**Background**

Electronics repair benches, teaching laboratories and small inspection rooms need a trinocular zoom stereo microscope: two eyepieces for work under the lens, and a third port for a camera. Users sit at it for hours with an iron or forceps in hand.

**Goals**

- Upright, three-dimensional view, continuously from 8x or less to 55x or more, without refocusing on the way.
- At least 95 mm free between sample and lens mount.
- Samples up to 25 mm high and 15 N in weight.
- Height set by hand in steps of 0.005 mm or finer. It must stay where it is left, also with a 5 N camera on top.
- Eye spacing 55 to 70 mm, 4 dioptres of correction each way, line of sight 40 to 50 degrees from horizontal.
- Camera pictures without taking out an eyepiece.
- Light from below and obliquely from above, each dimmed on its own.

**Constraints**

- Must accept 30 mm eyepieces, C-mount cameras, and stage plates 90 mm across and 5 mm thick.
- Must accept auxiliary lenses with an M48 x 0.75 thread. The 2x lens reaches 20 mm below the mount and works 40 mm below its own face, with the sample flat on the plate.
- Bench space 320 mm wide and 400 mm deep; mass at most 9 kg.
- 220 V mains through a detachable C13 cord; safety to IEC 61010-1.
- 5 to 40 °C indoors; wiped with 70% ethanol; drips and small spills on the stage.
- 2,000 a year, at a factory cost of 400 euros or less.
- The maker is a small optical instrument shop. Its mills have no rotary axis, and it cuts only spur teeth.

---

## What the bench asks of the head

The sample stays still and the head moves. A moving stage would carry 15 N of work, and the lower lamp's light, up and down under the user's hands.

I set the working distance at 110 mm. The plate's top is 54 mm above the bench. A 25 mm sample puts the lens mount at 54 + 25 + 110 = 189 mm. The 2x lens needs it at 54 + 20 + 40 = 114 mm. That is 75 mm of travel; I give 83, from 111 to 194 mm.

The moving weight is 30 N, or 35 N with a camera. It hangs 124 mm in front of the column.

## Main choices

| Question | Chosen | Alternative | Why it loses |
|---|---|---|---|
| Stereo optics | Two tilted channels, 15 mm objectives | One shared objective | Channels are 20 mm apart there, so it needs 35 mm of corrected glass; the cost aim rules it out |
| Fine focus | Reduction gears inside the coarse knob | A second, fine slide | Adds another guide, with its own play, under the head |
| Zoom drive | Cam geared to turn twice as far as the knob | Cam turning with the knob | Steepest track rises from 39 to 59 degrees |
| Head frame | Sawn extrusion, machined | Die casting | Another large die at 2,000 a year, and the seats need machining either way |

Each channel leans 5 degrees. At the objectives, 115 mm above the object, this sets the axes 20.1 mm apart and leaves 2.1 mm between the 18 mm threaded cells. At 4 degrees the spacing is 16.1 mm and the cells collide.

## Holding and moving 35 N

An extruded column, 70 x 65 mm, carries a greased dovetail. The slide is 157 mm long, and the left guide strip can be set by 0.25 mm each way to take up play. The arm hangs on four M4 screws. Taken about its lower edge, 35 x 124 / 71 puts 61 N on the upper pair.

A 23-tooth pinion of module 0.5 moves the rack π x 11.5 = 36.1 mm a turn. The load turns it back with 35 x 5.75 = 201 N mm. A wave washer presses a nylon washer on the brass gear disc with 125 N. With friction of 0.2 on nylon and 0.1 on the greased keyed washer, it holds 125 x (0.2 x 13.6 + 0.1 x 9) = 450 N mm. A threaded collar sets the force from 85 to 190 N.

## Two thousandths on a knob

Four pairs of 18 and 66 teeth reduce (66/18)^4 = 181 times. The head moves 0.2 mm a turn, and 100 divisions make 0.002 mm each.

Two 7 N spring washers brake the fine shaft with 14 x 2.55 x 0.2 = 7 N mm, so the train turns as a block with the coarse knobs. Forced at a stop, it slips at about 7 x 181 = 1,300 N mm. That puts 1,300 / 9.9 = 130 N on the last pair, or 130 / (3.5 x 0.3 x 0.31) = 400 MPa at the tooth root. The last pair is therefore quenched and tempered steel, which yields at 750 MPa or more in these sizes. The other three large wheels see under a third of this force and are brass.

## Keeping the image still while it grows

Two lens groups move in each channel. The variator's magnification changes 1.96² = 3.84 times and the compensator's 2.36 times, 9.1 in all. One brass cam moves both groups of both channels, so left and right cannot drift apart. Each of its two tracks lifts a yoke, and slots in the yoke let the carriers slide apart along their converging rods. A spring in each channel keeps the pins on one flank.

The knob turns 320 degrees and the cam 640. With no rotary axis on the mills, the tracks are cut on the lathe as short threads of changing lead. The bevel gears are moulded, as the shop cannot cut them.

## From the channels to the eyes and the camera

A half-penta prism tips each beam by 45 degrees. A Porro prism erects the image and carries it 32 mm sideways. The cup round it swings 10 degrees each way about the incoming beam, so the image stays put while the eye spacing changes. Two 55-tooth gears make both sides move alike. The eye lens cell moves 3.1 mm each way on a helical groove; at f 25 a dioptre takes 0.625 mm.

A mirror on a slide sends the left beam to the camera port. A half-silvered one would keep both eyes lit but dim the eyepiece and the picture.

## Mains under a wet stage

Inlet, supply and dimmers lie in the base. An opal polycarbonate disc, 3 mm thick, is glued in below the plate and closes the light opening even with the plate lifted. The spare stage holes are blind, the rocker is sealed, and the supply stands on 4 mm bosses. The upper lamp's wires climb inside the column.

## Pieces, materials and processes

| Pieces | Material | Process | What it asks of the shape |
|---|---|---|---|
| Base, arm, lower housing, lamp body | Aluminium A380 | Die-cast, machine seats, paint | Even walls, draft, stock on fits |
| Lens carriers, yokes, prism seats and cups | Zinc | Die-cast; machine the fits, except on the seats | Cored holes, draft |
| Column, strip, slide, frame | Aluminium 6063-T6 | Extrude, saw, mill | One section along the length |
| Tubes, cells, collars, bearings, objective mount, adapter | Aluminium 6061-T6 | Turn, anodise | Thread reliefs |
| Cam, clip posts, swing gears, rack, discs, fine pinion, large fine gears | Brass | Turn or mill, cut teeth | Run-out for the cutter |
| Small and output gears | 42CrMo4 | Turn, hob; broach the output gear | Pinion and wheel made apart |
| Pinion sleeve, shafts, rods | Stainless steel | Turn or grind; hob the pinion | Plain diameters, flats for screws |
| Covers, pan, knobs, dimmer wheels, caps, surround | ABS; flame-retardant for the pan, PP for the dust cap | Injection mould | Cored walls, draft |
| Bevel gears | Acetal and PA6 | Injection mould | Teeth that draw along the axis |
| Bracket, bridge, clip blades, keyed washer | Sheet metal | Laser, bend where needed | Holes clear of bends |
| Stage plate | Glass | Cut from sheet, grind the edge | Plain disc |
| Eyecups, boot | EPDM rubber | Press; cut from tube | Small undercuts at most |
| Block of the camera mirror | Aluminium 6061-T6 | Saw, mill, anodise | Flat faces, straight bores |
| Dimmer boards | FR4 | Etch, place parts, reflow | Parts clear of the screws |

Bought parts include the lenses, prisms, LEDs, supply, switch, inlet, potentiometers, springs, magnets and fasteners.

## Order of assembly

1. Fit the base with clips, switch, lower lamp and earth screws; bolt on the column; fit the inlet; close the base with the wired pan.
2. Screw the stops and the guide strip to the column. Build slide, rack, arm and lamp, lower them down the dovetail and drive the stop pin.
3. Fit the pinion sleeve, bearings, brake, gears and knobs; cap the column.
4. Fit relay cells and half-penta prisms to the head frame. Build rods, carriers, yokes and cam on it in the open, then put the lower housing over them.
5. Add objectives, cross shaft, camera mirror, Porro prisms, eyetubes and photo tube. Focus and align both channels, then close the covers and add knobs, eyepieces and camera port.
6. Seat the head in the arm's ring; test earth and drift.

## Check against the brief

| Target | Verdict |
|---|---|
| Upright, three-dimensional view | Met: the lenses invert the image, the Porro prisms turn it back, and the channels meet at 10 degrees |
| 8x or less to 55x or more | To be tested; thin-lens sums give 7 to 63x |
| No refocusing | To be tested |
| 95 mm free | Met, 110 mm |
| Samples 25 mm high, 15 N | Met: 30 mm; about 2.4 x 15 / 5² = 1.4 MPa in the glass under a point load, against some 4 MPa for lasting load on frosted annealed glass |
| Steps of 0.005 mm | Met by the scale, 0.002 mm; backlash to be tested |
| Height stays with a camera | To be tested; 450 against 201 N mm |
| Eye spacing, dioptres, line of sight | Met: 53 to 75 mm, 5 each way, 45 degrees |
| Camera with eyepieces in | Met, but the left eye goes dark |
| Two dimmed lights | Not shown: each lamp has its own board and wheel, but the dimming circuit isn't in the model yet and must be drawn and tried |
| Eyepieces, C-mount, plates, M48 lenses | Met: 30 F8 sockets, 25.4 x 0.794 mm adapter thread, 90.5 mm recess, M48 x 0.75 in the mount; the 2x lens has 3 mm of travel to spare |
| 320 x 400 mm, 9 kg | Width and mass met, about 280 mm and 8 kg; depth open: about 360 mm leaves 40 for the cord's plug and bend, which must be measured, or an angled plug supplied |
| Mains and C13 cord | Met: 220 V supply, C14 inlet |
| IEC 61010-1, 5 to 40 °C, ethanol, spills | To be tested; as drawn, a spill can pass the clip posts |
| 400 euros at 2,000 a year | Not costed; parts must be priced and shop hours counted for that number before release; small lenses, the extruded frame, the single cam and castings shared by both sides serve it |

Trade-offs I accept:

- The head turns all round in its ring only while it is high enough to clear the column.
- The left focus collar matches the right one but sets nothing.

Still open: the dimmers' ballast resistors may reach about 80 °C, an estimate to be measured. They aren't in the model yet; their heat must be worked out for a 40 °C room, and larger ones fitted if they or the pan run too hot.

## Spills past the sample clips

In the model below, the sample clips' posts turn in through holes with 0.04 mm of play, where a spill may seep in and reach the mains parts. Before any microscope is released, a closed cap must be glued under the stage over each post's lower end; the posts then no longer come out for repair.

design.py (build123d, millimetres) builds the pieces and their assembly, and ends with product, the parts list, where each made piece names the folder of its shop programs. Its other words: bodies: what moves as one, the first standing still; joins: how the copies of a body hold; joints: a tree, each at 0 in the pose drawn; stops: copies that meet at the end of a range; couples: gears, screws, belts and cables; followers: pushed along until they touch; springs: their two ends; cables: drawn only; order: each copy with the way it comes from, and how far; show: about six seconds of the product at work; beside: lies by the product; pushed: stays until it is moved on; carries: the load of its use; yearly: how many are made in a year; spec: the ratings, loads, sizes and flows of such a product. Part 1 of 4:

FILE: design.py
"""Trinocular zoom stereo microscope, 0.7 to 6.3x, on a track stand with coaxial focusing and two LED lamps."""
from functools import cache
from math import acos, atan2, copysign, cos, hypot, pi, radians, sin, sqrt, tan

from build123d import *


SIDES = (1, -1)  # right, left
UP, DOWN, FRONT, BACK, RIGHT, LEFT = (0, 0, 1), (0, 0, -1), (0, -1, 0), (0, 1, 0), (1, 0, 0), (-1, 0, 0)
FOOT, HANG = (Align.CENTER, Align.CENTER, Align.MIN), (Align.CENTER, Align.CENTER, Align.MAX)
CUT = Mode.SUBTRACT
PITCH = {2: 0.4, 2.5: 0.45, 3: 0.5, 4: 0.7, 5: 0.8}
DRAFT, STOCK, EDGE = 1, 0.5, 0.3  # of moulds and dies; left on cast seats; chamfer of turned edges
PLAY, TIGHT, WAVE = 0.04, 0.02, 0.5  # running fit, press fit, height of a wave washer


def at(x, y, z, out=UP):
    """A place on a face that looks toward out."""
    return Plane((x, y, z), z_dir=out).location


def spots(points, z, out=UP):
    return [at(x, y, z, out) for x, y in points]


def within(frame, places):
    return [frame * p for p in places]


def lift(places, by):
    return [p * Pos(0, 0, by) for p in places]


def radial(radius, z, angles):
    return [Rot(0, 0, a) * at(radius, 0, z, RIGHT) for a in angles]


# ---- Base, stage and electrics
PAN_Z, SEAM_Z, KNEE_Z, STAGE_Z, CEILING_Z = 4, 20, 38.5, 53, 48.5
BASE_WALL, WALL = 3.5, 2.5
SKIRT, SHOULDER = [(0, -101, 300), (122, -117, 34), (146.5, -15, 280), (120, 100, 200), (48, 187, 80)], 62  # plan, and slope from upright
PLATE_D, PLATE_T, PLATE_Z, WINDOW_D = 90, 5, 49, 80  # cut from frosted sheet
DIFFUSER_D, DIFFUSER_T, DIFFUSER_Z, LEDGE_Z = 84, 3, 45.8, 43.5  # keeps fingers and drips from the mains parts when the plate is out
CLIP_X, CLIP_Y, CLIP_Z, CLIP_T, CLIP_W, CLIP_GROOVE = 35, 50, 60, 0.4, 7, CEILING_Z - 1
CLIP_ROOT, CLIP_ARM, CLIP_TIP, CLIP_SLOPE, CLIP_CURL, CLIP_R = 6, 42, 2.5, 8.2, 35, 2
CLIP_FREE = 6  # a blade is bent so many degrees further than it sits, and presses with 0.9 N
CLIPS = [Pos(s * CLIP_X, CLIP_Y) for s in SIDES]
SPARE_HOLES, SPARE_D = [(s * 55, 59) for s in SIDES], 4.1  # blind, so that spills stay outside
SWITCH, SWITCH_D, SWITCH_PANEL = Pos(54, 109, STAGE_Z), 20, 2.5
ROCK, ROCKER_FOOT, TRUNNION_D, TRUNNION_L, SWITCH_PLAY = 20, 3, 2, 17, 0.1  # the rocker's swing and pivot
TAB_W, TAB_T, TAB_END, CONTACT_Y, WELL_Z = 4.8, 0.8, -25, 6, -16  # 4.8 x 0.8 quick-connect tabs
FULCRUM_Z, BLADE_L, BLADE_T, BLADE_TILT = -13, 14, 0.8, 15  # the contact blade tips over the middle tab
STEM_D, STEM_L, PLUNGER_D, PLUNGER_L, CLICK_WIRE, CLICK_L = 4.4, 10.5, 2.6, 6, 0.35, 8  # a greased, sprung plunger in the rocker's stem makes the click
PLUNGER_TIP = (-FULCRUM_Z * cos(radians(BLADE_TILT)) - BLADE_T - PLUNGER_D / 2) / cos(radians(ROCK / 2 + BLADE_TILT)) + PLUNGER_D / 2
STEM, STEM_SEAT = Rot(180 - ROCK / 2, 0, 0), PLUNGER_TIP - PLUNGER_L - CLICK_L
CLICK_SPRING, PLUNGER = [SWITCH * STEM * Pos(0, 0, STEM_SEAT + z) for z in (0, CLICK_L)]
BLADE = SWITCH * Pos(0, 0, FULCRUM_Z) * Rot(BLADE_TILT, 0, 0)
FEET = [Pos(s * x, y, PAN_Z) for x, y in ((98, -80), (62, 130)) for s in SIDES]
PAN_BOSSES = [(s * x, y) for x, y in ((65, -90), (112, 45), (86, 112)) for s in SIDES]
BRIDGE_BOSSES, BRIDGE_T = [(s * 58, 0) for s in SIDES], 3
EARTH_BOSSES, EARTH_WASHER, EARTH_LUG = [(-52, 140), (-66, 132)], 0.5, 0.8  # one for the inlet and one for the supply
SUPPLY_LIFT, SUPPLY_HOLES, SUPPLY_PADS = 4, [(-19.5, 0), (19.5, 0)], [(0, -20), (0, 20)]  # it stands clear of a wet floor
SUPPLY = Pos(-42, 92, PAN_Z + WALL + SUPPLY_LIFT)
INLET_W, INLET_H, INLET_Z, INLET_EARS = 31.5, 27.5, 26, [(-20, 0), (20, 0)]  # IEC C14 with fuse drawer, for a detachable cord
LED_HOLES, LED_PADS, LED_T = [(-9.5, 0), (9.5, 0)], [(-6, -8), (6, -8)], 1.6
WHEEL_X, WHEEL_Y, WHEEL_Z, WHEEL_D, WHEEL_T = 122, -20, 16, 34, 3
BOARD_Z, BOARD_T, BOARD_L, BOARD_W, BOARD_X = 25, 1.6, 47, 48, -14.5  # parts hang down
BOARD_HOLES, BOARD_PADS = [(-10, 20.5), (-10, -20.5), (-34, 0)], [(-34, 17), (-34, 12.2), (-34, -12.2), (-34, -17)]  # +12 V, 0 V, LED -, LED +
BOARDS = [Pos(s * WHEEL_X, WHEEL_Y, BOARD_Z + BOARD_T) * Rot(180, 0, 90 - 90 * s) for s in SIDES]
POT_H, POT_SHAFT, POT_FLAT = 6.5, 6, 1.5
BOARD_BOSSES = [tuple((b * Pos(p)).position)[:2] for b in BOARDS for p in BOARD_HOLES]
INLET_TABS = [(-7, -2, -30), (7, -2, -30), (0, 3, -30)]  # live behind the fuse, neutral, earth
SUPPLY_TERMINALS = [(25, y, 14) for y in (16, 8, 0, -8, -16)]  # live, neutral, earth, 0 V, +12 V

# ---- Column and carriage; y from the column's front, z from its foot
COLUMN_Y, COLUMN_Z, COLUMN_W, COLUMN_D, COLUMN_H, COLUMN_R = 124, 54, 70, 65, 289, 12
COLUMN = Pos(0, COLUMN_Y, COLUMN_Z)
INLET = Pos(0, COLUMN_Y + COLUMN_D + 1.1, SEAM_Z) * Rot(DRAFT, 0, 0) * Plane((0, 0, INLET_Z - SEAM_Z), LEFT, BACK).location
COLUMN_PLAN = [(x * COLUMN_W / 2, y, r) for x, y, r in ((1, 0, 4), (1, COLUMN_D, COLUMN_R), (-1, COLUMN_D, COLUMN_R), (-1, 0, 4))]
CHANNEL_W, CHANNEL_D, GUIDE_T, GUIDE_LAND, DOVETAIL = 44, 25, 10, 4, 60
STRIP_SET = 0.4  # room to set the strip for play
UNDERCUT = (GUIDE_T - GUIDE_LAND) / tan(radians(DOVETAIL))
HOLLOW, RISER_Y = [(17, 29), (31, 36), (31, 44), (17, 47), (17, 61)], 42  # the upper lamp's wires climb here
COLUMN_BOLTS, CAP_SCREWS = [(s * x, y) for x, y in ((26.5, 27), (23, 53)) for s in SIDES], [(s * 23, 53) for s in SIDES]
STRIP_SCREWS = [at(-30, 0, 14 + 60 * k, FRONT) for k in range(5)]
CAP_H, CAP_SEAT, SOCKET_Y, SOCKET_Z, SOCKET_GRIP = 19, 12, 34, 16.8, 4.4
FOCUS_Y, FOCUS_Z, RISE, DROP = 28.5, 119, 23, 60  # 83 mm of stroke; a 2x auxiliary lens, which works at 40 mm, needs the drop
SLIDE_Z, SLIDE_H, SLIDE_PROUD = 61.5, 157, 0.5
SLIDE = COLUMN * Pos(0, 0, SLIDE_Z)
STOP_X, STOP_Z, STOP_H, STOP_GAP = 17, 39, 9, 5.5  # the pin on the slide; its radius and that of a screw's head
STOP_SCREWS = [at(STOP_X, CHANNEL_D, SLIDE_Z + STOP_Z + z, FRONT) for z in (-DROP - STOP_GAP, RISE + STOP_GAP)]
RACK_M, PINION_TEETH, RACK_W, RACK_Z, RACK_TEETH, RACK_SCREWS = 0.5, 23, 14, 24, 66, (31.5, 120)  # 36.1 mm a turn
RACK_LINE = FOCUS_Y - RACK_M * PINION_TEETH / 2
RACK_START = FOCUS_Z - SLIDE_Z - 21 * pi * RACK_M  # a gap faces the pinion
RACK_GAPS = [RACK_START + k * pi * RACK_M for k in range(RACK_TEETH)]
RACK_END = RACK_GAPS[-1] + 0.5 * pi * RACK_M
RACK_SEATS = [at(0, -SLIDE_PROUD, z, FRONT) for z in RACK_SCREWS]

# ---- Focus drive; z runs outward from the column's middle
FOCUS = [COLUMN * Plane((0, FOCUS_Y, FOCUS_Z), FRONT, (s, 0, 0)).location for s in SIDES]
FLANGE_Z, COLLAR_Z, WASHER_Z, KNOB_Z, KNOB_H, KNOB_FLOOR = 45, 45.4, 50.5, 58.5, 23.5, 21
BRAKE_D, BRAKE_WAVE, BRAKE_T, DISC_HUB, RECESS_Z, KEYED_T, JOURNAL_FLAT = 34, 1.6, 0.5, 20, 56, 0.8, 7
DISC_Z, CIRCLIP_Z = WASHER_Z + BRAKE_WAVE + BRAKE_T, RECESS_Z + KEYED_T
TENSION = [-140, 216]  # 85 to 190 N on the brake: 300 to 670 N mm against the head's 170
SPIGOT_D, SPIGOT_H, JOURNAL_D, SLEEVE_D, SLEEVE_END, FINE_D, SLEEVE_FLAT, PINION_W = 14, 10, 16, 10, 8, 3, 3.4, 14
COLLAR_THREAD, COLLAR_D, COLLAR_H, FLUTE_D = 22, 60, 12.3, 4
COLLAR_FLUTES = PolarLocations(COLLAR_D / 2 + 1.2, 30).local_locations
BEARING_SCREWS = [(0, 20), (0, -20)]
COLLAR_LOCK = radial(COLLAR_THREAD / 2 + 6, 48, [186])  # brakes the collar on its thread
COLLARS = [FOCUS[0], FOCUS[1] * Pos(0, 0, FLANGE_Z - COLLAR_Z)]  # the left one is screwed home and sets nothing
BUSH_D, BUSH_H, SLEEVE_SHOULDER, SLEEVE_ENDS = 4.5, 5, KNOB_Z + 0.1, (-KNOB_Z - 8, KNOB_Z + 3.7)  # the fine shaft runs in the sleeve
FINE_M, SMALL, LARGE, STUB_D = 0.3, 18, 66, 4.5  # four pairs, 181:1: 0.2 mm a turn
LAY_X, GEAR_STEP, TEETH_H, GEAR_T = FINE_M * (SMALL + LARGE) / 2, 3.8, 4, 2.5
GEARS = [FOCUS[0] * Pos(LAY_X * (1 - k % 2), 0, SLEEVE_SHOULDER + k * GEAR_STEP) for k in range(4)]
KNOB_SCREWS = [(13.6 * cos(a), 13.6 * sin(a)) for a in (pi / 3, pi, -pi / 3)]
KNOB_POSTS, POST_H = [p for f in FOCUS for p in within(f, spots(KNOB_SCREWS, KNOB_Z))], KNOB_FLOOR - 2  # steel posts drive each disc
FINE_Z, FINE_H, FINE_END, FINE_FLAT, FINE_SET, SKIRT_D, DIVISIONS = KNOB_Z + KNOB_FLOOR + WAVE, 19.5, 96, 1.1, 12, 31, 100
FINE_FLAT_Z = FINE_END - 8
HUB_SET = radial(9, KNOB_Z + 4.5, [0])
FINE_KNOB_SET, SKIRT_Z, SKIRT_SLOPE = radial(12, FINE_SET, [0]), 2.3, (25.5, 7.5)
SCALE_LINE = [(SKIRT_D / 2 + 0.3, SKIRT_Z + 0.6), (SKIRT_D / 2 - 1.5, SKIRT_Z + 3.2)]  # floor of a tick

# ---- Arm and head; z from the top of the ring
SEAT_Z, RING_D, RING_R, RING_H, CLAMP_Z = 285, 84, 47, 20, -6
HEAD = Pos(0, 0, SEAT_Z)
ARM_BACK, ARM_W, ARM_H, ARM_WALL = COLUMN_Y - SLIDE_PROUD, 67, 95, 3
ARM_TOP = [(10, 0), (52, -1.5), (86, -3.5), (112, -8), (126, -14)]
ARM_EDGE = [(-50, -17), (-24, -17), (0, -19.5), (22, -26), (41, -36.5), (61, -53), (82, -72), (104, -86.5), (126, -96)]
ARM_SCREWS = [(s * 13, z) for z in (-25, -78) for s in SIDES]
ARM_SEATS = [at(x, GUIDE_T, SEAT_Z + z - COLUMN_Z - SLIDE_Z, BACK) for x, z in ARM_SCREWS]
GROMMET = Pos(0, 92, -3)
BRACKET = Pos(0, 118.3, -86) * Rot(DRAFT, 0, 0)
BRACKET_T, BRACKET_LEG, BRACKET_H, BRACKET_R = 1.5, 18, 44, 8
BRACKET_SIDE = [(0, -BRACKET_R), (-BRACKET_LEG - BRACKET_R, -BRACKET_R, 7), (-BRACKET_LEG - BRACKET_R, 12, 7), (-10, BRACKET_H, 3), (0, BRACKET_H)]
BRACKET_SCREWS = [at(s * 12, 0, 36, FRONT) for s in SIDES]
LAMP_W, LAMP_TILT, LAMP_Y, LAMP_Z, LAMP_BLOCK, LAMP_FLOOR = 43, 20, -11, -54, 31, 11
LAMP_WAVE, LEAD_Y, LEAD_NOTCH = 0.9, 10.5, 6.5  # the lead passes a notch in the LED's board
BRACKET_X = LAMP_W / 2 + LAMP_WAVE + BRACKET_T
LAMP_PIVOT = HEAD * BRACKET * Pos(0, -BRACKET_LEG)
LAMP = LAMP_PIVOT * Rot(-LAMP_TILT - DRAFT, 0, 0) * Pos(0, LAMP_Y, LAMP_Z)
LAMP_SEATS = [at(s * LAMP_W / 2, -LAMP_Y, -LAMP_Z, (s, 0, 0)) for s in SIDES]

# ---- Zoom
NOSE_Z, HOUSING_Z, FLOOR_Z, DECK_Z, DECK_TOP = -114, -104, -100, 4, 9
WORKING, STEREO, ROD_D, ROD_Y, ROD_L = 110, 5, 3, 10.5, 112
OBJECT_Z = NOSE_Z - WORKING
ZOOM_Y, ZOOM_Z, ZOOM_TURN, ZOOM_D, ZOOM_END, ZOOM_FLAT = 20, 55.5, 320, 6, 100, 2.5
ZOOM = [HEAD * Plane((0, ZOOM_Y, ZOOM_Z), FRONT, (s, 0, 0)).location for s in SIDES]
CAM, CAM_D, TRACK_W, TRACK_ROOT, FOLLOWER_D, FOLLOWER_TIP, CAM_FLAT = HEAD * Pos(0, ZOOM_Y), 16, 4.15, 12, 3, 6.3, 1.5
BEVEL_M, CAM_TEETH, SHAFT_TEETH, CAM_TOP = 1, 14, 28, ZOOM_Z - 10
CAM_TURN = ZOOM_TURN * SHAFT_TEETH // CAM_TEETH
VARIATOR_F, COMPENSATOR_F, VARIATOR_Z, VARIATOR_M = 18, 45, -76, 1.96  # at mid zoom both work at 1:1
LENS_D, OBJECTIVE_D, YOKE_H, YOKE_W = 12, 15, 10, 46
OBJECTIVE_THREAD, RELAY_THREAD, CELL_PITCH, CELL_LIP, CELL_H = 18, 15, 0.75, 1.5, 3  # each channel is focused by its own two cells
CENTRING_PLAY = 0.5  # a lens is centred on its shoulder before the cement sets
CARRIER_T, MAGNET, MAGNET_X = 6, 3, 3.8  # a magnet draws each fork against its rod
SPRING_D, SPRING_WIRE = 6.7, 0.3  # 0.5 to 1.3 N between the two carriers of a channel
FRAME_SCREWS = [(38.5 * cos(radians(a)), 38.5 * sin(radians(a))) for a in (90, 245, 295)]
FRAME_DOWELS = [(40.3 * cos(radians(a)), 40.3 * sin(radians(a))) for a in (30, 210)]
MOUNT_SCREWS, MOUNT_Z, MOUNT_SINK = [(0, -19), (16, 13), (-16, 13)], -109, 2.7
FRAME_W, SHELF_Z, SHELF_TOP, ROOF_Z, ROOF_TOP, FRAME_FRONT, FRAME_BACK = 80, 29, 33.5, 95, 103, -24, 29
CAM_SHOULDER = SHELF_TOP + 0.4
GEAR_WINDOW = (1, 19, 40)  # from x, to x, high
COVER_POST = 30  # steel posts carry the covers
COVER_SCREWS, ZOOM_STOP_R, ZOOM_WAVE, CROSS_PIN_X = [(32, ZOOM_Z + s * 7) for s in SIDES], 8.8, 2.4, 45
BOSS_X, ZOOM_KNOB_X, ZOOM_KNOB_H, ZOOM_SET = 76, 76.6, 29, 14
PATH_X, PATH_Z, PATH_D, PATH_STROKE, PATH_SET_Y, PATH_FROM, PATH_TO = -33.5, 23, 6, 15, 5, -44, 38
PATH_SLEEVE, PATH_HOLE = 31, 4.5
PATH_BLOCK, PATH_FOOT = (12, FRAME_BACK - FRAME_FRONT - PATH_STROKE, 18), DECK_TOP + 0.5
PATH_PIN_Z, PATH_SLOT = 12.5, (4.05, 26, 5.5)  # a dowel in a slot keeps the block from rolling
HOUSING_CONE, REGISTER, FLANGE_D = [((69, 77), HOUSING_Z + 13), ((77, 83.4), -RING_H)], RING_D - 2 * PLAY, 89
YOKE_SLOT, DRIVE_PIN = (11, 3.2), 3  # from x, wide
PRESSED = (-1, 1)  # the springs push the variators down and the compensators up
GEAR_PIN, ZOOM_KNOB_SET = at(0, 0, 14, LEFT), radial(18, ZOOM_SET, [0])
ZOOM_FLATS = [(-ZOOM_END, 12 - ZOOM_END), (ZOOM_END - 12, ZOOM_END)]
CROSS_PIN = Rot(0, 0, 180 - (360 - ZOOM_TURN) / 2) * at(0, 0, CROSS_PIN_X, RIGHT)
COVER_SEATS = [at(s * FRAME_W / 2, y, z, (s, 0, 0)) for s in SIDES for y, z in COVER_SCREWS]
ZOOM_STOP = at(FRAME_W / 2, ZOOM_Y + ZOOM_STOP_R, ZOOM_Z, RIGHT)


def channel(side, z):
    """A place on an optical channel; both meet in the object."""
    return Pos(side * (z - OBJECT_Z) * tan(radians(STEREO)), 0, z) * Rot(0, side * STEREO, 0)


def groups(turn):
    """Heights of variator and compensator that keep the image still, at so many degrees of the cam."""
    a = VARIATOR_M ** (2 * turn / CAM_TURN - 1)
    half = 1 + VARIATOR_F * (a + 1 / a - 2) / COMPENSATOR_F / 2
    b = half + sqrt(half * half - 1) * (1 if a > 1 else -1)
    return [VARIATOR_Z + along * cos(radians(STEREO)) for along in (VARIATOR_F * (1 - 1 / a), COMPENSATOR_F * (3 - b) - 2 * VARIATOR_F)]


def yoke_z(k, turn):
    """The drive pins lie on one side of a yoke's slots."""
    return groups(turn)[k] - PRESSED[k] * (YOKE_SLOT[1] - DRIVE_PIN) / 2


def track(k, turn):
    """The middle of a cam track; the springs keep its follower on one flank."""
    slope = (groups(turn + 1)[k] - groups(turn - 1)[k]) / radians(2) / (FOLLOWER_TIP + EDGE)
    return yoke_z(k, turn) - PRESSED[k] * ((TRACK_W - FOLLOWER_D * hypot(1, slope)) / 2 - 2 * PLAY)


TRACK_TURNS = range(-32, CAM_TURN + 33, 16)
YOKES = [CAM * Pos(0, 0, yoke_z(k, 0)) for k in (0, 1)]
CARRIERS = [HEAD * channel(s, z) for z in groups(0) for s in SIDES]
SPRINGS = [c * Pos(0, ROD_Y, CARRIER_T / 2) for c in CARRIERS[:2]]
SPRING_L = (groups(0)[1] - groups(0)[0]) / cos(radians(STEREO)) - CARRIER_T
OBJECTIVES = [channel(s, MOUNT_Z) for s in SIDES]
RELAYS = [channel(s, DECK_Z + 2.5) * Rot(180, 0, 0) for s in SIDES]

# ---- Covers: front and back line (y, z) of each section, and its corner radii
COVER_ROWS = [((-47, -4), (55, -4), 11, 17), ((-52, 13), (60, 18), 11, 18), ((-59, 29), (62.5, 48), 12, 19), ((-68, 44), (59, 77), 12, 20),
              ((-77, 55), (45, 101), 12, 20), ((-86.5, 64), (18, 116.5), 13, 20), ((-97, 72.5), (-16, 124.5), 13, 19),
              ((-108.5, 79.5), (-50, 128), 14, 17), ((-120.5, 86), (-79.5, 127), 15, 16), ((-129, 90), (-100, 125), 15, 15)]
COVER_X, COVER_FLARE, COVER_CROWN, COVER_Z, COVER_DRAFT = 50, 4, 3, 0.8, 0.6
PAD = [(-42, 41.5, 10), (42, 41.5, 12), (33, 76, 45), (-12, 109, 75), (-64, 106, 16), (-74, 88, 10), (-55, 69, 40)]
PAD_H, PAD_SLOPE = 18.5, 18

# ---- Eyepieces; z along the tubes from the covers' mouth
FACE = Plane((0, -100, 106.5), RIGHT, (0, -1, 1))
MOUTH = Plane(FACE.location * Rot(0, COVER_DRAFT, 0))
EYE_X, EYE_TOE, SWING_R, SWING, SKEW = 27.5, 3.5, 32, 10, 6.5  # eye spacing 53 to 75; the pivots lie on the beams, above the eyetubes
EYES = [FACE.location * Pos(s * EYE_X, 0) * Rot(0, s * EYE_TOE, 0) * Rot(0, 0, -s * SKEW) for s in SIDES]
PIVOTS = [e * Pos(0, SWING_R) for e in EYES]
PRISM_X, PRISM_Z, PRISM_A, PRISM_W = 23.3, 34.5, 14, 16  # a half-penta prism tips each beam by 45 degrees
PRISM_LEAN = (STEREO - EYE_TOE) / 2
PRISM_YAW = PRISM_LEAN / tan(pi / 8)  # with this lean and yaw both images stand level
PRISM_SEATS = [Pos(s * PRISM_X, 0, SHELF_TOP) * Rot(0, 0, 90 - s * (90 + PRISM_YAW)) for s in SIDES]
PRISMS = [Pos(s * PRISM_X, 0, PRISM_Z) * Rot(0, 0, -s * PRISM_YAW) * Rot(0, s * PRISM_LEAN, 0) for s in SIDES]
SEAT_SCREWS, SEAT_HOLE, SEAT_T, SEAT_BOSS = [(12.7, s * 7) for s in SIDES], 13, 2.2, 3.5
PORRO = 17  # a Porro prism erects each image and carries it to the eyetube
PORRO_PINS = [(PORRO / 2 - 1, y) for y in (-PORRO / 2 - 1, -21)]
SURROUND_T, SURROUND_SCREWS, SURROUND_SINK = 2.4, [(47.5, 18.5), (-47.5, 18.5), (0, -22.5)], 1
CUP_Z, CUP_FRONT, CUP_SCREWS, SWING_TEETH, SWING_T, SWING_STEP = -55, -32, [(-17, -8), (17, 11)], 55, 3, 0.4
CUP_PLAN = [(-12, 12, 4), (-16, -SWING_R - 15, 14), (6.2, -SWING_R - 15, 14), (29, -24.2, 4), (29, -7, 4), (10, 12, 4)]  # about the pivot
PIVOT_D, PIVOT_BORE, PIVOT_SEAT, SEAT_D, PIVOT_BACK, BACK_D, CUP_EAR = 20, 17, -61.6, 31, -73.6, 29, 2.5  # the bore passes a 22 mm field
SWING_WAVE, SWING_SHIM = 1.2, 1  # they draw the gear's shoulder against the frame
PIVOT_RING = PIVOT_BACK - SWING_WAVE - SWING_SHIM
CUP_SEATS = spots(CUP_SCREWS, CUP_Z + CUP_EAR)
TUBE_D, TUBE_TOP, TUBE_THREAD, TUBE_SET, BARREL_D, SPIGOT = 33.5, 35, 24, 28, 30, 26
DIOPTRE_LEAD, DIOPTRE_TURN, GUIDE_Z, GUIDE_W, GUIDE_ROOT, CELL_D, BAND_Z = 11.25, 100, 26, 2.65, 24.2, 36, 50  # 20 degrees a dioptre
GUIDE_TURNS = range(-DIOPTRE_TURN - 16, DIOPTRE_TURN + 17, 4)
TICK_D, TICK_DEPTH, TICK_H, TICKS = 3, 0.15, 14.5, range(-DIOPTRE_TURN, DIOPTRE_TURN + 1, 20)
TICK_R, CELL_TOP, CUP_FOOT = (CELL_D + TICK_D) / 2 - TICK_DEPTH, 66, 54.7
TUBE_SCREW = radial(TUBE_D / 2, TUBE_SET, [0])
BARREL_Z, IMAGE_Z, FIELD_D, FIELD_Z, EYE_LENS_Z, RING_Z, RING_ROOT = 10, 28, 22, 43, 57, 41, 29.4
GUIDE_SCREW, DIOPTRE_INDEX = radial(BARREL_D / 2, GUIDE_Z, [0]), radial(20, 47, [0])

# ---- Camera port
PHOTO_D, PHOTO_THREAD, SLEEVE_Z, PORT_D, PORT_Z, PORT_TOP, PORT_BORE = 32.5, 30, 133, 25, 177, 195.5, 38
KNURL, BOOT_D, BOOT_BORE, BOOT_H, BOOT_SLOPE = (35.5, 136, 153), 41, 30.8, 21, 12
LOCK, CENTRING, PORT_CLAMP = radial(18.75, 165, [-120]), radial(24, 181.5, [-30, 90, 210]), radial(24, 192, [90])
PORT_FOOT, PORT_SEAT, PORT_TRAVEL = 120, 184.5, 6  # the collar rests on the port tube, which slides without turning
DOG_D, DOG_L, DOG_R, KEY_Z, LIFT_Z = 2, 1.5, 11.25, 129, 156.5  # one dog keys the tube, and the sleeve lifts it by another
KEY_SCREW, LIFT_SCREW = radial(DOG_R + 5, KEY_Z, [90]), radial(DOG_R + 6, LIFT_Z, [90])
DOG_SLOT, DOG_ROOT = DOG_D + 0.05, 2 * DOG_R - 0.3
ADAPTER = Pos(-48, 228)
ADAPTER_TOP, C_MOUNT = 36.5, 25.4


def on_face(v, w):
    return tuple(FACE.from_local_coords((0, v, w)))[1:]


# ---- Head frame, in side view
FRAME_SLOPE = on_face(14, -60.5)  # foot of the 45 degree wall that carries the eyetubes
FRAME_OUTLINE = [(-41, DECK_Z), (44, DECK_Z), (44, DECK_TOP), (35, DECK_TOP), (35, 88, 4), (24, ROOF_TOP, 4), (FRAME_SLOPE[0] + ROOF_TOP - FRAME_SLOPE[1], ROOF_TOP), FRAME_SLOPE,
                 (-29, 33, 4), (-29, DECK_TOP), (-41, DECK_TOP)]
FRAME_VOIDS = [[(FRAME_FRONT, DECK_TOP), (FRAME_BACK, DECK_TOP), (FRAME_BACK, SHELF_Z), (FRAME_FRONT, SHELF_Z)],
               [(-22, SHELF_TOP), (FRAME_BACK, SHELF_TOP), (FRAME_BACK - 1, ZOOM_Z - 11, 1), (FRAME_BACK - 1, ZOOM_Z - 7), (ZOOM_Y - 7, ZOOM_Z - 7, 6), (ZOOM_Y - 7, ZOOM_Z + 7, 6), (FRAME_BACK - 1, ZOOM_Z + 7),
                (FRAME_BACK - 1, 86, 3), (21, ROOF_Z, 3), (-17, ROOF_Z), on_face(47, -75), on_face(16, -75)]]


# ======== Features

def bore(places, d, depth, lead=1):
    with Locations(*[p * Pos(0, 0, lead) for p in places]):
        Cylinder(d / 2, depth + lead, align=HANG, mode=CUT)


def tap(places, d, depth, lead=1):
    """A blind tapped hole, drilled three pitches deeper."""
    bore(places, d, depth, lead)
    bore(places, d - PITCH[d], depth + 3 * PITCH[d], 0)


def posts(points, d, z, height, mode=Mode.ADD, draft=DRAFT):
    """Bosses that grow thicker from their free end at z."""
    wide = d / 2 + abs(height) * tan(radians(draft))
    with Locations(*spots(points, z, UP if height > 0 else DOWN)):
        Cone(d / 2, wide, abs(height), align=FOOT, mode=mode)


def turned(z, outside, inside=(), edge=EDGE):
    """Revolves steps (diameter, up to z) that start at z; a pair of diameters is a cone. Outside corners are chamfered."""
    def steps(rows, z):
        for d, top in rows:
            d0, d1 = d if isinstance(d, tuple) else (d, d)
            yield from (Vector(d0 / 2, z), Vector(d1 / 2, top))
            z = top
    ring = [*steps(outside, z), *list(steps(inside or [(0, outside[-1][1])], z))[::-1]]
    ring, points = [p for p, q in zip(ring, ring[1:] + ring[:1]) if p != q], []
    for a, p, b in zip(ring[-1:] + ring, ring, ring[1:] + ring[:1]):
        u, v = (p - a).normalized(), (b - p).normalized()
        sharp = edge and p.X and u.cross(v).Z > 0.99 and min((p - a).length, (b - p).length) > 2.5 * edge
        points += [p - u * edge, p + v * edge] if sharp else [p]
    with BuildSketch(Plane.XZ) as section:
        Polygon(*points, align=None)
    revolve(section.sketch, Axis.Z)


def outline(points, by=0):
    """An anticlockwise polygon, shrunk by so much; (x, y, r) rounds a corner."""
    corners, edges = [], []
    for a, p, b in zip(points[-1:] + points, points, points[1:] + points[:1]):
        u, v = (Vector(p[:2]) - Vector(a[:2])).normalized(), (Vector(b[:2]) - Vector(p[:2])).normalized()
        turn = atan2(u.cross(v).Z, u.dot(v))
        corner = Vector(p[:2]) + Vector(UP).cross(u + v).normalized() * by / cos(turn / 2)
        reach = abs(tan(turn / 2)) * (p[2] - copysign(1, turn) * by) if p[2:] else 0
        corners.append((corner - u * reach, u, corner + v * reach))
    for (start, way, end), following in zip(corners, corners[1:] + corners[:1]):
        edges += ([Edge.make_tangent_arc(start, way, end)] if start != end else []) + [Edge.make_line(end, following[0])]
    return Face(Wire(edges))


def prism(points, z, height, plane=Plane.XY, taper=0, mode=Mode.ADD, by=0):
    """Extrudes an outline, which shrinks by the taper on its way."""
    foot = plane.offset(z) * outline(points, by)
    if taper:
        loft([foot, plane.offset(z + height) * outline(points, by + abs(height) * tan(radians(taper)))], ruled=True, mode=mode)
    else:
        extrude(foot, height, dir=plane.z_dir, mode=mode)


def block(x0, x1, y0, y1, z0, z1, mode=Mode.ADD):
    with Locations(((x0 + x1) / 2, (y0 + y1) / 2, (z0 + z1) / 2)):
        Box(abs(x1 - x0), abs(y1 - y0), abs(z1 - z0), mode=mode)


def both(half):
    """An outline from its right half."""
    return half + [(-p[0], *p[1:]) for p in half[::-1] if p[0]]


def inset(points, by):
    """Moves the points of a line to its left."""
    ways = [(Vector(b) - Vector(a)).normalized() for a, b in zip(points[:1] + points, points[1:] + points[-1:])]
    return [(x - by * w.Y, y + by * w.X) for (x, y), w in zip(points, ways)]


def flank(m, teeth, backlash):
    """(radius, half the tooth's angle) from root to tip, 20 degrees pressure angle."""
    r, involute = m * teeth / 2, lambda a: tan(a) - a
    base = r * cos(radians(20))
    half = (pi * m - 2 * backlash) / (4 * r) + involute(radians(20))
    return [(q, half - involute(acos(min(1, base / q)))) for q in (r - 1.25 * m, r - 0.8 * m, r - 0.4 * m, r, r + m / 2, r + m)]


def cut_teeth(m, teeth, z, height, backlash=0.1):
    """Hobbed teeth, one of them on +x."""
    side = flank(m, teeth, m * backlash)
    tooth = [(q, -a) for q, a in side] + side[::-1]
    with BuildSketch(Plane.XY.offset(z)) as gaps:
        Circle(m * teeth)
        Polygon(*[(q * cos(a + 2 * pi * k / teeth), q * sin(a + 2 * pi * k / teeth)) for k in range(teeth) for q, a in tooth], align=None, mode=CUT)
    extrude(gaps.sketch, height, mode=CUT)


def groove(height, turns, root, width):
    """A square helical groove; height gives its middle at each angle. The tool's run-outs are left off"""
    loft([Plane.XZ.rotated((0, 0, t)) * Pos(root / 2 + 1.5, height(t)) * Face.make_rect(3, width) for t in turns], mode=CUT)


def flutes(count, d, depth, r0, z0, r1, z1):
    """Finger grooves in a tapered knob, round at z0 and open past z1."""
    with BuildPart() as flute:
        with Locations(at(r0 + d / 2 - depth, 0, z0, (r1 - r0, 0, z1 - z0))):
            Sphere(d / 2)
            Cylinder(d / 2, z1 - z0 + d, align=FOOT)
    with PolarLocations(0, count, 180 / count):
        add(flute.part, mode=CUT)


def keyed_hole(d, flat, z0, z1):
    """A hole with a flat on its +x side."""
    with BuildSketch(Plane.XY.offset(z0)) as hole:
        Circle(d / 2)
        split(bisect_by=Plane.YZ.offset(flat), keep=Keep.BOTTOM)
    extrude(hole.sketch, z1 - z0, mode=CUT)


# ======== Base

def base_body(wall):
    """The base's outside, or the room under it."""
    top = STAGE_Z - (STAGE_Z - CEILING_Z) * wall / BASE_WALL
    with BuildPart() as body:
        knee = KNEE_Z - 0.6 * wall
        prism(both(SKIRT), SEAM_Z, knee - SEAM_Z, taper=2 * DRAFT, by=wall)
        prism(both(SKIRT), knee, top - knee, taper=SHOULDER, by=wall + (knee - SEAM_Z) * tan(radians(2 * DRAFT)))
        fillet(body.edges().filter_by_position(Axis.Z, knee - 0.1, knee + 0.1), 8 - wall)
        fillet(body.edges().group_by(Axis.Z)[-1], 12 - wall)
        prism(COLUMN_PLAN, SEAM_Z, (top if wall else COLUMN_Z + STOCK) - SEAM_Z, Plane((0, COLUMN_Y, 0)), DRAFT, by=wall - 1.1)
    return body.part


def inlet_notch():
    with BuildPart() as notch:
        prism(both([(INLET_W / 2 + 0.5, SEAM_Z), (INLET_W / 2, INLET_Z + INLET_H / 2)]), -195, 15, Plane.XZ)
    return notch.part


@cache
def base_casting():
    with BuildPart() as casting:
        add(base_body(0))
        add(base_body(BASE_WALL), mode=CUT)
        for x, y in PAN_BOSSES + BRIDGE_BOSSES + EARTH_BOSSES:
            roof = casting.part.find_intersection_points(Axis((x, y, SEAM_Z), UP))
            posts([(x, y)], 8 if (x, y) in EARTH_BOSSES else 6, SEAM_Z, (roof[0][0].Z + roof[1][0].Z) / 2 - SEAM_Z)
        posts(SPARE_HOLES, 7.5, CEILING_Z - 4, 5, draft=3)
        posts([(0, 0)], PLATE_D + 4, LEDGE_Z, CEILING_Z + 1 - LEDGE_Z, draft=10)
        with Locations((0, 0, LEDGE_Z)):
            Cone(WINDOW_D / 2 + 0.25, WINDOW_D / 2, PLATE_Z + STOCK - LEDGE_Z, align=FOOT, mode=CUT)
        posts([tuple(SWITCH.position)[:2]], SWITCH_D + 6, STAGE_Z - SWITCH_PANEL, -3, CUT, 10)
        posts([(0, 0)], PLATE_D - 0.8, PLATE_Z + STOCK, 5, CUT, 3)
        with Locations((0, 46, STAGE_Z + 78)):
            Sphere(80, rotation=(90, 0, 0), mode=CUT)  # finger notch
        add(inlet_notch(), mode=CUT)
    return casting.part


def make_base():
    with BuildPart() as base:
        add(base_casting())
        block(-50, 50, 110, 200, COLUMN_Z, COLUMN_Z + 1, CUT)
        bore([at(0, 0, STAGE_Z)], PLATE_D + 0.5, STAGE_Z - PLATE_Z)
        bore([at(0, 0, PLATE_Z)], DIFFUSER_D + 0.4, PLATE_Z - DIFFUSER_Z)
        bore([SWITCH], SWITCH_D, 4)
        bore([c * at(0, 0, STAGE_Z) for c in CLIPS], 4, 6)
        bore(spots(SPARE_HOLES, STAGE_Z), SPARE_D, 6)
        bore(within(COLUMN, spots(COLUMN_BOLTS, 0)), 5.5, 7)
        bore([COLUMN * Pos(0, RISER_Y)], 10, 7)
        tap(spots(PAN_BOSSES + BRIDGE_BOSSES, SEAM_Z, DOWN), 3, 10)
        tap(spots(EARTH_BOSSES, SEAM_Z, DOWN), 4, 9)
        bore(within(INLET, spots(INLET_EARS, 0)), 3, 5)
    return base.part


def pan_body(wall):
    with BuildPart() as body:
        prism(both(SKIRT), SEAM_Z, PAN_Z + wall - SEAM_Z, taper=3 * DRAFT, by=2 + wall)
        fillet(body.edges().group_by(Axis.Z)[0], 3.5 - wall)
    return body.part


def wheel_window(side):
    with BuildPart() as window:
        with BuildSketch(Plane((side * (WHEEL_X + 10), WHEEL_Y, WHEEL_Z), BACK, (side, 0, 0))):
            RectangleRounded(30, WHEEL_T + 1.6, 0.8)
        extrude(amount=30, taper=-DRAFT)
    return window.part


def make_pan():
    with BuildPart() as pan:
        add(pan_body(0))
        add(pan_body(WALL), mode=CUT)
        posts(PAN_BOSSES, 6.5, SEAM_Z, PAN_Z + 1 - SEAM_Z)
        posts(BOARD_BOSSES, 5.8, BOARD_Z, PAN_Z + 1 - BOARD_Z)
        posts([(s * (WHEEL_X - 3), WHEEL_Y + 8) for s in SIDES], 3, WHEEL_Z - WHEEL_T / 2 - 0.4, -9)  # keep the wheels on their shafts
        posts(PAN_BOSSES, 3.6, PAN_Z, SEAM_Z - PAN_Z, CUT, 0.6)
        posts(BOARD_BOSSES, 1.95, PAN_Z + WALL, BOARD_Z - PAN_Z - WALL, CUT, 0.6)
        posts([tuple((SUPPLY * Pos(p)).position)[:2] for p in SUPPLY_HOLES], 7.5, SUPPLY.position.Z, -SUPPLY_LIFT - 1)
        posts([tuple((SUPPLY * Pos(p)).position)[:2] for p in SUPPLY_PADS], 3, SUPPLY.position.Z, -SUPPLY_LIFT - 1)
        bore(within(SUPPLY, spots(SUPPLY_HOLES, 0)), 3.4, SUPPLY_LIFT + WALL)
        prism(both([(INLET_W / 2, INLET_Z - INLET_H / 2), (INLET_W / 2 + 0.5, SEAM_Z)]), -195, 20, Plane.XZ, mode=CUT)
        add([wheel_window(s) for s in SIDES], mode=CUT)
        with BuildSketch():
            with GridLocations(8, 1, 9, 1):
                SlotOverall(44, 3, rotation=90)  # vents
        extrude(amount=SEAM_Z, mode=CUT)
    return pan.part


def make_stage_plate():
    return disc(PLATE_D, PLATE_T, edge=EDGE)


def clip_post_blank():
    with BuildPart() as blank:
        turned(CLIP_GROOVE - 1.3, [(4 - PLAY, CLIP_GROOVE), (3.2, CLIP_GROOVE + 0.7), (4 - PLAY, STAGE_Z), (6.5, CLIP_Z)], edge=0.15)
    return blank.part


def make_clip_post():
    with BuildPart() as post:
        add(clip_post_blank())
        tap([at(0, 0, CLIP_Z)], 3, 4.5)
    return post.part


def make_clip_blade():
    with BuildPart() as blade:
        with BuildSketch(Plane.YZ):
            with BuildLine():
                root = Line((CLIP_W / 2, CLIP_T / 2), (-CLIP_ROOT, CLIP_T / 2))
                knee = JernArc(root @ 1, root % 1, CLIP_R + CLIP_T / 2, CLIP_SLOPE)
                arm = Line(knee @ 1, knee @ 1 + (knee % 1) * CLIP_ARM)
                toe = JernArc(arm @ 1, arm % 1, CLIP_R + CLIP_T / 2, -CLIP_CURL)
                Line(toe @ 1, toe @ 1 + (toe % 1) * CLIP_TIP)
            trace(line_width=CLIP_T)
        extrude(amount=CLIP_W / 2, both=True)
        bore([at(0, 0, CLIP_T)], 3.2, 1)
    return blade.part


def make_lamp_bridge():
    with BuildPart() as bridge:
        prism(both([(65, -25, 4), (65, 25, 4)]), 0, BRIDGE_T)
        bore(spots(BRIDGE_BOSSES, BRIDGE_T), 3.4, BRIDGE_T)
        bore(spots(LED_HOLES, BRIDGE_T), 2.5, BRIDGE_T)
    return bridge.part


def make_dimmer_board():
    with BuildPart() as board:
        with Locations((BOARD_X, 0)):
            Box(BOARD_L, BOARD_W, BOARD_T, align=FOOT)
        bore(spots(BOARD_HOLES, BOARD_T), 3.2, BOARD_T)
        bore(spots([(-0.5, s * 4.4) for s in SIDES], BOARD_T), 2, BOARD_T)  # for the potentiometer's lugs
    return board.part


def make_dimmer_wheel():
    with BuildPart() as wheel:
        with BuildSketch():
            Circle(WHEEL_D / 2)
            with PolarLocations(WHEEL_D / 2 + 0.2, 48):
                Circle(0.7, mode=CUT)
        extrude(amount=WHEEL_T)
        keyed_hole(POT_SHAFT - 0.1, POT_FLAT, 0, WHEEL_T)
    return wheel.part


# ======== Column and carriage

def dovetail(side, gap):
    """One flank of the guide, from front to back."""
    x = CHANNEL_W / 2 + gap
    return [(side * x, 0), (side * x, GUIDE_LAND), (side * (x + UNDERCUT), GUIDE_T)]


def column_section(stock=0):
    """The guide is milled, and so are both sides, which set the focus bearings in line."""
    x, half, flat = CHANNEL_W / 2, COLUMN_W / 2, COLUMN_D - COLUMN_R - stock
    pad = lambda side, y: [(side * half, y), (side * (half + stock), y + stock), (side * (half + stock), flat - stock), (side * half, flat)] if stock else []
    guide = [(x - stock, 0)] if stock else [(x, GUIDE_T), *dovetail(1, 0)[::-1]]
    return [(-half, GUIDE_T - stock), (-x, GUIDE_T - stock), (-x, CHANNEL_D), (x, CHANNEL_D), *([(x, GUIDE_T + 1), (x - stock, GUIDE_T)] if stock else []),
            *guide, (half, 0, 1), *pad(1, 1 + stock), (half, COLUMN_D, COLUMN_R), (-half, COLUMN_D, COLUMN_R), *pad(-1, GUIDE_T)[::-1]]


def make_column():
    with BuildPart() as column:
        prism(column_section(), 0, COLUMN_H)
        prism(both(HOLLOW), 0, COLUMN_H, mode=CUT)
        bore([at(COLUMN_W / 2, FOCUS_Y, FOCUS_Z, RIGHT)], SPIGOT_D, COLUMN_W)
        for side in within(COLUMN.inverse(), FOCUS):
            tap(within(side, spots(BEARING_SCREWS, COLUMN_W / 2)), 4, 8)
        tap(spots(COLUMN_BOLTS, 0, DOWN), 5, 13)
        tap(spots(CAP_SCREWS, COLUMN_H), 4, 10)
        tap([p * Pos(0, 0, -GUIDE_T) for p in STRIP_SCREWS], 4, 8)
        bore(STOP_SCREWS, 4, 6)
        bore([at(30, 0, FOCUS_Z, FRONT)], 4, FOCUS_Y - 6)
        tap([at(COLUMN_W / 2, 24.5, 159, RIGHT)], 5, 5)
    return column.part


def strip_section(stock=0):
    """Flank and seat are milled; the land stands back from the slide."""
    out, land, slope = STRIP_SET - COLUMN_W / 2, -CHANNEL_W / 2 - EDGE, tan(radians(DOVETAIL))
    return [(out, 0, 1), (land, 0), (land, GUIDE_LAND + EDGE * slope + 2 * stock), (stock / slope - CHANNEL_W / 2 - UNDERCUT, GUIDE_T + stock), (out, GUIDE_T + stock)]


def make_guide_strip():
    with BuildPart() as strip:
        prism(strip_section(), 0, COLUMN_H)
        bore(STRIP_SCREWS, 7.5, 4.4)
        bore(STRIP_SCREWS, 4.5, GUIDE_T)
    return strip.part


def cap_body(wall):
    with BuildPart() as body:
        prism(COLUMN_PLAN, 0, CAP_H + 1, taper=2 * DRAFT, by=wall)
        with BuildSketch(Plane.YZ):
            with BuildLine():
                crown = ThreePointArc((-2, CAP_H - wall), (38, CAP_H - 3.5 - wall), (COLUMN_D + 2, CAP_H - 11.5 - wall))
                Polyline(crown @ 1, (COLUMN_D + 2, 30), (-2, 30), crown @ 0)
            make_face()
        extrude(amount=COLUMN_W, both=True, mode=CUT)
        if not wall:
            fillet(body.faces().sort_by(Axis.Z)[-1].edges(), 2)
    return body.part


def make_column_cap():
    with BuildPart() as cap:
        add(cap_body(0))
        add(cap_body(WALL), mode=CUT)
        posts(CAP_SCREWS, 8, 0, CAP_SEAT - 2.5)
        posts(CAP_SCREWS, 8.4, CAP_SEAT, -2.5)
        posts(CAP_SCREWS, 8.4, CAP_SEAT, 5, CUT, 3)
        posts([(0, SOCKET_Y)], 13, SOCKET_Z - SOCKET_GRIP, SOCKET_GRIP, draft=0.5)
        posts([(0, SOCKET_Y)], 13.2, SOCKET_Z, 2, CUT, 3)
        posts(CAP_SCREWS, 4.3, CAP_SEAT, -CAP_SEAT, CUT)
        bore([at(0, SOCKET_Y, SOCKET_Z)], 8, 6)
    return cap.part


def slide_section(stock=0):
    (x, _), land, _ = dovetail(1, stock - PLAY)
    edge = CHANNEL_W / 2 + UNDERCUT - 0.3
    return both([(x, -SLIDE_PROUD), land, (edge, GUIDE_LAND + (edge - x) * tan(radians(DOVETAIL))), (edge, GUIDE_T - PLAY + stock)])


def make_slide():
    with BuildPart() as slide:
        prism(slide_section(), 0, SLIDE_H)
        bore(ARM_SEATS, 7.5, 5.5)
        bore(ARM_SEATS, 4.5, 11)
        bore(RACK_SEATS, 6, 3.4)
        bore(RACK_SEATS, 3.4, 11)
        bore([at(STOP_X, GUIDE_T, STOP_Z, BACK)], 4 - TIGHT, 11)
    return slide.part

def make_rack():
    with BuildPart() as rack:
        block(-RACK_W / 2, RACK_W / 2, GUIDE_T - PLAY, RACK_LINE + RACK_M, RACK_Z - 0.3, RACK_END)
        with BuildSketch(Plane.YZ):
            half = lambda h: (pi / 4 + 0.05 + h * tan(radians(20))) * RACK_M
            with Locations(*[(RACK_LINE, z) for z in RACK_GAPS]):
                Polygon(*[(h * RACK_M, s * half(h)) for h, s in ((-1.25, -1), (1.2, -1), (1.2, 1), (-1.25, 1))], align=None)
        extrude(amount=RACK_W, both=True, mode=CUT)
        tap([at(0, GUIDE_T - PLAY, z, FRONT) for z in RACK_SCREWS], 3, 6)
    return rack.part


def arm_plan(wall, back):
    """Ring and tangent sides, up to the back wall."""
    r, x = RING_R - wall, ARM_W / 2 - wall
    a = atan2(ARM_BACK, x) - acos(r / hypot(x, ARM_BACK))
    touch, corner = (r * cos(a), r * sin(a)), (x + (ARM_BACK - back) * tan(a), back)
    with BuildSketch() as plan:
        with BuildLine():
            ThreePointArc((-touch[0], touch[1]), (0, -r), touch)
            Polyline(*both([touch, corner]))
        make_face()
    return plan.sketch


def under(curve, drop=0):
    """All that lies under a side line."""
    with BuildPart() as room:
        with BuildSketch(Plane.YZ):
            with BuildLine():
                line = Spline(*[(y, z - drop) for y, z in curve])
                Polyline(line @ 1, (200, (line @ 1).Y), (200, -200), (-200, -200), (-200, (line @ 0).Y), line @ 0)
            make_face()
        extrude(amount=200, both=True)
    return room.part


def arm_body(wall, back, draft):
    with BuildPart() as body:
        extrude(arm_plan(wall, back), -ARM_H - 5, taper=-draft)
        add(under(ARM_TOP, wall), mode=Mode.INTERSECT)
    return body.part


@cache
def arm_casting():
    with BuildPart() as casting:
        add(arm_body(0, ARM_BACK + 0.2, 0.6))
        add(arm_body(ARM_WALL, BRACKET.position.Y + BRACKET.position.Z * tan(radians(DRAFT)), DRAFT), mode=CUT)
        posts([(0, 0)], RING_D + 5, -RING_H, RING_H - 2)
        prism(both([(RING_R - 2, 0), (RING_R - 3.5, 19)]), -RING_H, RING_H - 2, taper=-DRAFT)
        posts([(0, 0)], 2 * RING_R - 0.8, STOCK, -2.5 - STOCK)
        posts([(0, GROMMET.position.Y)], 16, GROMMET.position.Z, -3.5, draft=3)
        posts([(0, 0)], RING_D - 1.4, STOCK, -RING_H - 1, CUT)
        add(under(ARM_EDGE), mode=CUT)
    return casting.part


def make_arm():
    with BuildPart() as arm:
        add(arm_casting())
        block(-50, 50, -50, 50, 0, 1, CUT)
        block(-50, 50, ARM_BACK, ARM_BACK + 5, -100, 0, CUT)
        bore([at(0, 0, 0)], RING_D, RING_H + 1)
        bore([at(0, -RING_R, CLAMP_Z, FRONT)], 4, 7)
        bore([at(x, ARM_BACK, z, BACK) for x, z in ARM_SCREWS], 4, 8)
        bore(within(BRACKET, BRACKET_SCREWS), 3, 8)
        bore([GROMMET], 8, 7)
    return arm.part


def make_lamp_bracket():
    with BuildPart() as bracket:
        for x, y, r, mode in ((BRACKET_X, 0, 2 * BRACKET_T, Mode.ADD), (BRACKET_X - BRACKET_T, -BRACKET_T, BRACKET_T, CUT)):
            prism(both([(x, -40), (x, y, r)]), -BRACKET_R, BRACKET_R + BRACKET_H, mode=mode)
        prism(BRACKET_SIDE, -BRACKET_X, 2 * BRACKET_X, Plane.YZ, mode=Mode.INTERSECT)
        bore([at(BRACKET_X, -BRACKET_LEG, 0, RIGHT)], 4.3, 2 * BRACKET_X)
        bore(BRACKET_SCREWS, 3.4, 1, 2)
    return bracket.part


def lamp_room(wall):
    with BuildPart() as room:
        prism(both([(LAMP_W / 2 - wall, wall - 25, 4), (LAMP_W / 2 - wall, 25 - wall, 4)]), LAMP_BLOCK + 3, 26, taper=-DRAFT)
        posts([(0, 0)], 39 - 2 * wall, LAMP_FLOOR + wall - 1.5, 23, draft=5)
    return room.part


@cache
def lamp_casting():
    with BuildPart() as casting:
        prism(both([(LAMP_W / 2 + 0.7, -26, 5), (LAMP_W / 2 + 0.7, 26, 5)]), LAMP_BLOCK, 27, taper=DRAFT)
        turned(0, [((34, 38.5), 6), ((38.5, 42.6), 21), ((43.4, 43.8), LAMP_BLOCK)], edge=0)
        add(lamp_room(5), mode=CUT)
        posts([(0, 0)], 27, LAMP_FLOOR, 3 - LAMP_FLOOR, CUT, 2)
        posts([(0, 0)], 29.1, 3, -3, CUT)
        with BuildSketch():
            with PolarLocations(22, 24):
                Rectangle(6, 2.2)  # cooling slots
        extrude(amount=19, taper=DRAFT, mode=CUT)
    return casting.part


def make_lamp_body():
    with BuildPart() as body:
        add(lamp_casting())
        bore(LAMP_SEATS, 12, 0)
        bore(LAMP_SEATS, 4, 6)
        bore(spots(LED_HOLES, LAMP_FLOOR, DOWN), 2.5, 5)
        bore([at(0, LEAD_Y, LAMP_FLOOR, DOWN)], 4.5, 5)
    return body.part


# ======== Focus drive, inside

def ring_groove(d, root, top, width):
    """Steps of a journal's groove for a retaining ring that ends at top."""
    return [(d - PLAY, top + 0.05 - width), (root, top + 0.05)]


def make_focus_bearing():
    with BuildPart() as bearing:
        turned(COLUMN_W / 2 - SPIGOT_H, [(SPIGOT_D - PLAY, COLUMN_W / 2), (56, FLANGE_Z), (COLLAR_THREAD - 1.4, FLANGE_Z + 1.5), (COLLAR_THREAD, WASHER_Z), *ring_groove(JOURNAL_D, 15.2, CIRCLIP_Z + 1, 1.1), (JOURNAL_D - PLAY, KNOB_Z)],
               [(SLEEVE_D, KNOB_Z)])
        block(JOURNAL_FLAT, 9, -6, 6, RECESS_Z - EDGE, KNOB_Z, CUT)
        bore(spots(BEARING_SCREWS, FLANGE_Z), 7.5, 4.5)
        bore(spots(BEARING_SCREWS, FLANGE_Z), 4.5, 10)
    return bearing.part


def make_tension_collar():
    with BuildPart() as collar:
        top = COLLAR_Z + COLLAR_H
        turned(COLLAR_Z, [(COLLAR_D, top)], [(COLLAR_THREAD, WASHER_Z), (BRAKE_D + 0.4, WASHER_Z + 1), (50, top)])
        bore(lift(COLLAR_FLUTES, top), FLUTE_D, top)
        bore(COLLAR_LOCK, 3.3, 0, 14)
        bore(COLLAR_LOCK, 3, 7)
    return collar.part


def make_gear_disc():
    with BuildPart() as part:
        turned(WASHER_Z + EDGE, [(DISC_HUB, DISC_Z), (46, KNOB_Z)], [(JOURNAL_D, RECESS_Z), (DISC_HUB + 0.4, KNOB_Z)])
        bore(spots(KNOB_SCREWS, KNOB_Z), 2.5, 6)
        bore([at(LAY_X, 0, KNOB_Z)], FINE_D - TIGHT, 6)
    return part.part


def make_keyed_washer():
    """It stands still between the turning disc and the retaining ring."""
    with BuildPart() as washer:
        add(disc(DISC_HUB, KEYED_T))
        keyed_hole(JOURNAL_D + 0.2, JOURNAL_FLAT + 0.15, 0, KEYED_T)
    return washer.part


def make_knob_disc():
    with BuildPart() as part:
        turned(DISC_Z + 1, [(46, KNOB_Z), (20, KNOB_Z + 8)], [(JOURNAL_D + 1, SLEEVE_SHOULDER), (SLEEVE_END, KNOB_Z + 8)])
        bore(spots(KNOB_SCREWS, KNOB_Z), 2.5, 6)
        bore(HUB_SET, 3, 6, 2)
    return part.part


def make_pinion_sleeve():
    with BuildPart() as sleeve:
        shoulder, (start, end) = SLEEVE_SHOULDER, SLEEVE_ENDS
        turned(start, [(SLEEVE_END - PLAY, -shoulder), (SLEEVE_D - PLAY, -PINION_W / 2), (RACK_M * (PINION_TEETH + 2), PINION_W / 2), (SLEEVE_D - PLAY, shoulder), (SLEEVE_END - PLAY, end)],
               [(BUSH_D, start + BUSH_H), (4, end - BUSH_H), (BUSH_D, end)], 0.15)
        cut_teeth(RACK_M, PINION_TEETH, -PINION_W / 2, PINION_W)
        block(SLEEVE_FLAT, 5, -5, 5, start, -KNOB_Z - 2, CUT)
        block(SLEEVE_FLAT, 5, -5, 5, shoulder, end, CUT)
    return sleeve.part


def make_large_gear(hole=STUB_D, height=GEAR_T):
    with BuildPart() as gear:
        turned(0, [(FINE_M * (LARGE + 2), height)], [(hole, height)], 0.15)
        cut_teeth(FINE_M, LARGE, 0, height)
    return gear.part


def output_blank():
    return make_large_gear(SLEEVE_END - 1.5, GEAR_STEP - 0.3)


def make_output_gear():
    with BuildPart() as gear:
        add(output_blank())
        keyed_hole(SLEEVE_END, SLEEVE_FLAT + PLAY, 0, GEAR_STEP)
    return gear.part


def make_small_gear(hole=FINE_D + 0.03):
    with BuildPart() as gear:
        top = 2 * GEAR_STEP - 0.15
        turned(0, [(FINE_M * (SMALL + 2), TEETH_H), (STUB_D + 1.5 * TIGHT, top)], [(hole, top)], 0.1)
        cut_teeth(FINE_M, SMALL, 0, TEETH_H)
    return gear.part


def make_fine_pinion():
    return make_small_gear(FINE_D - TIGHT)


def make_fine_shaft():
    with BuildPart() as shaft:
        Cylinder(FINE_D / 2, 2 * FINE_END)
        for s in SIDES:
            block(FINE_FLAT, 2, -2, 2, s * FINE_END, s * FINE_FLAT_Z, CUT)
    return shaft.part
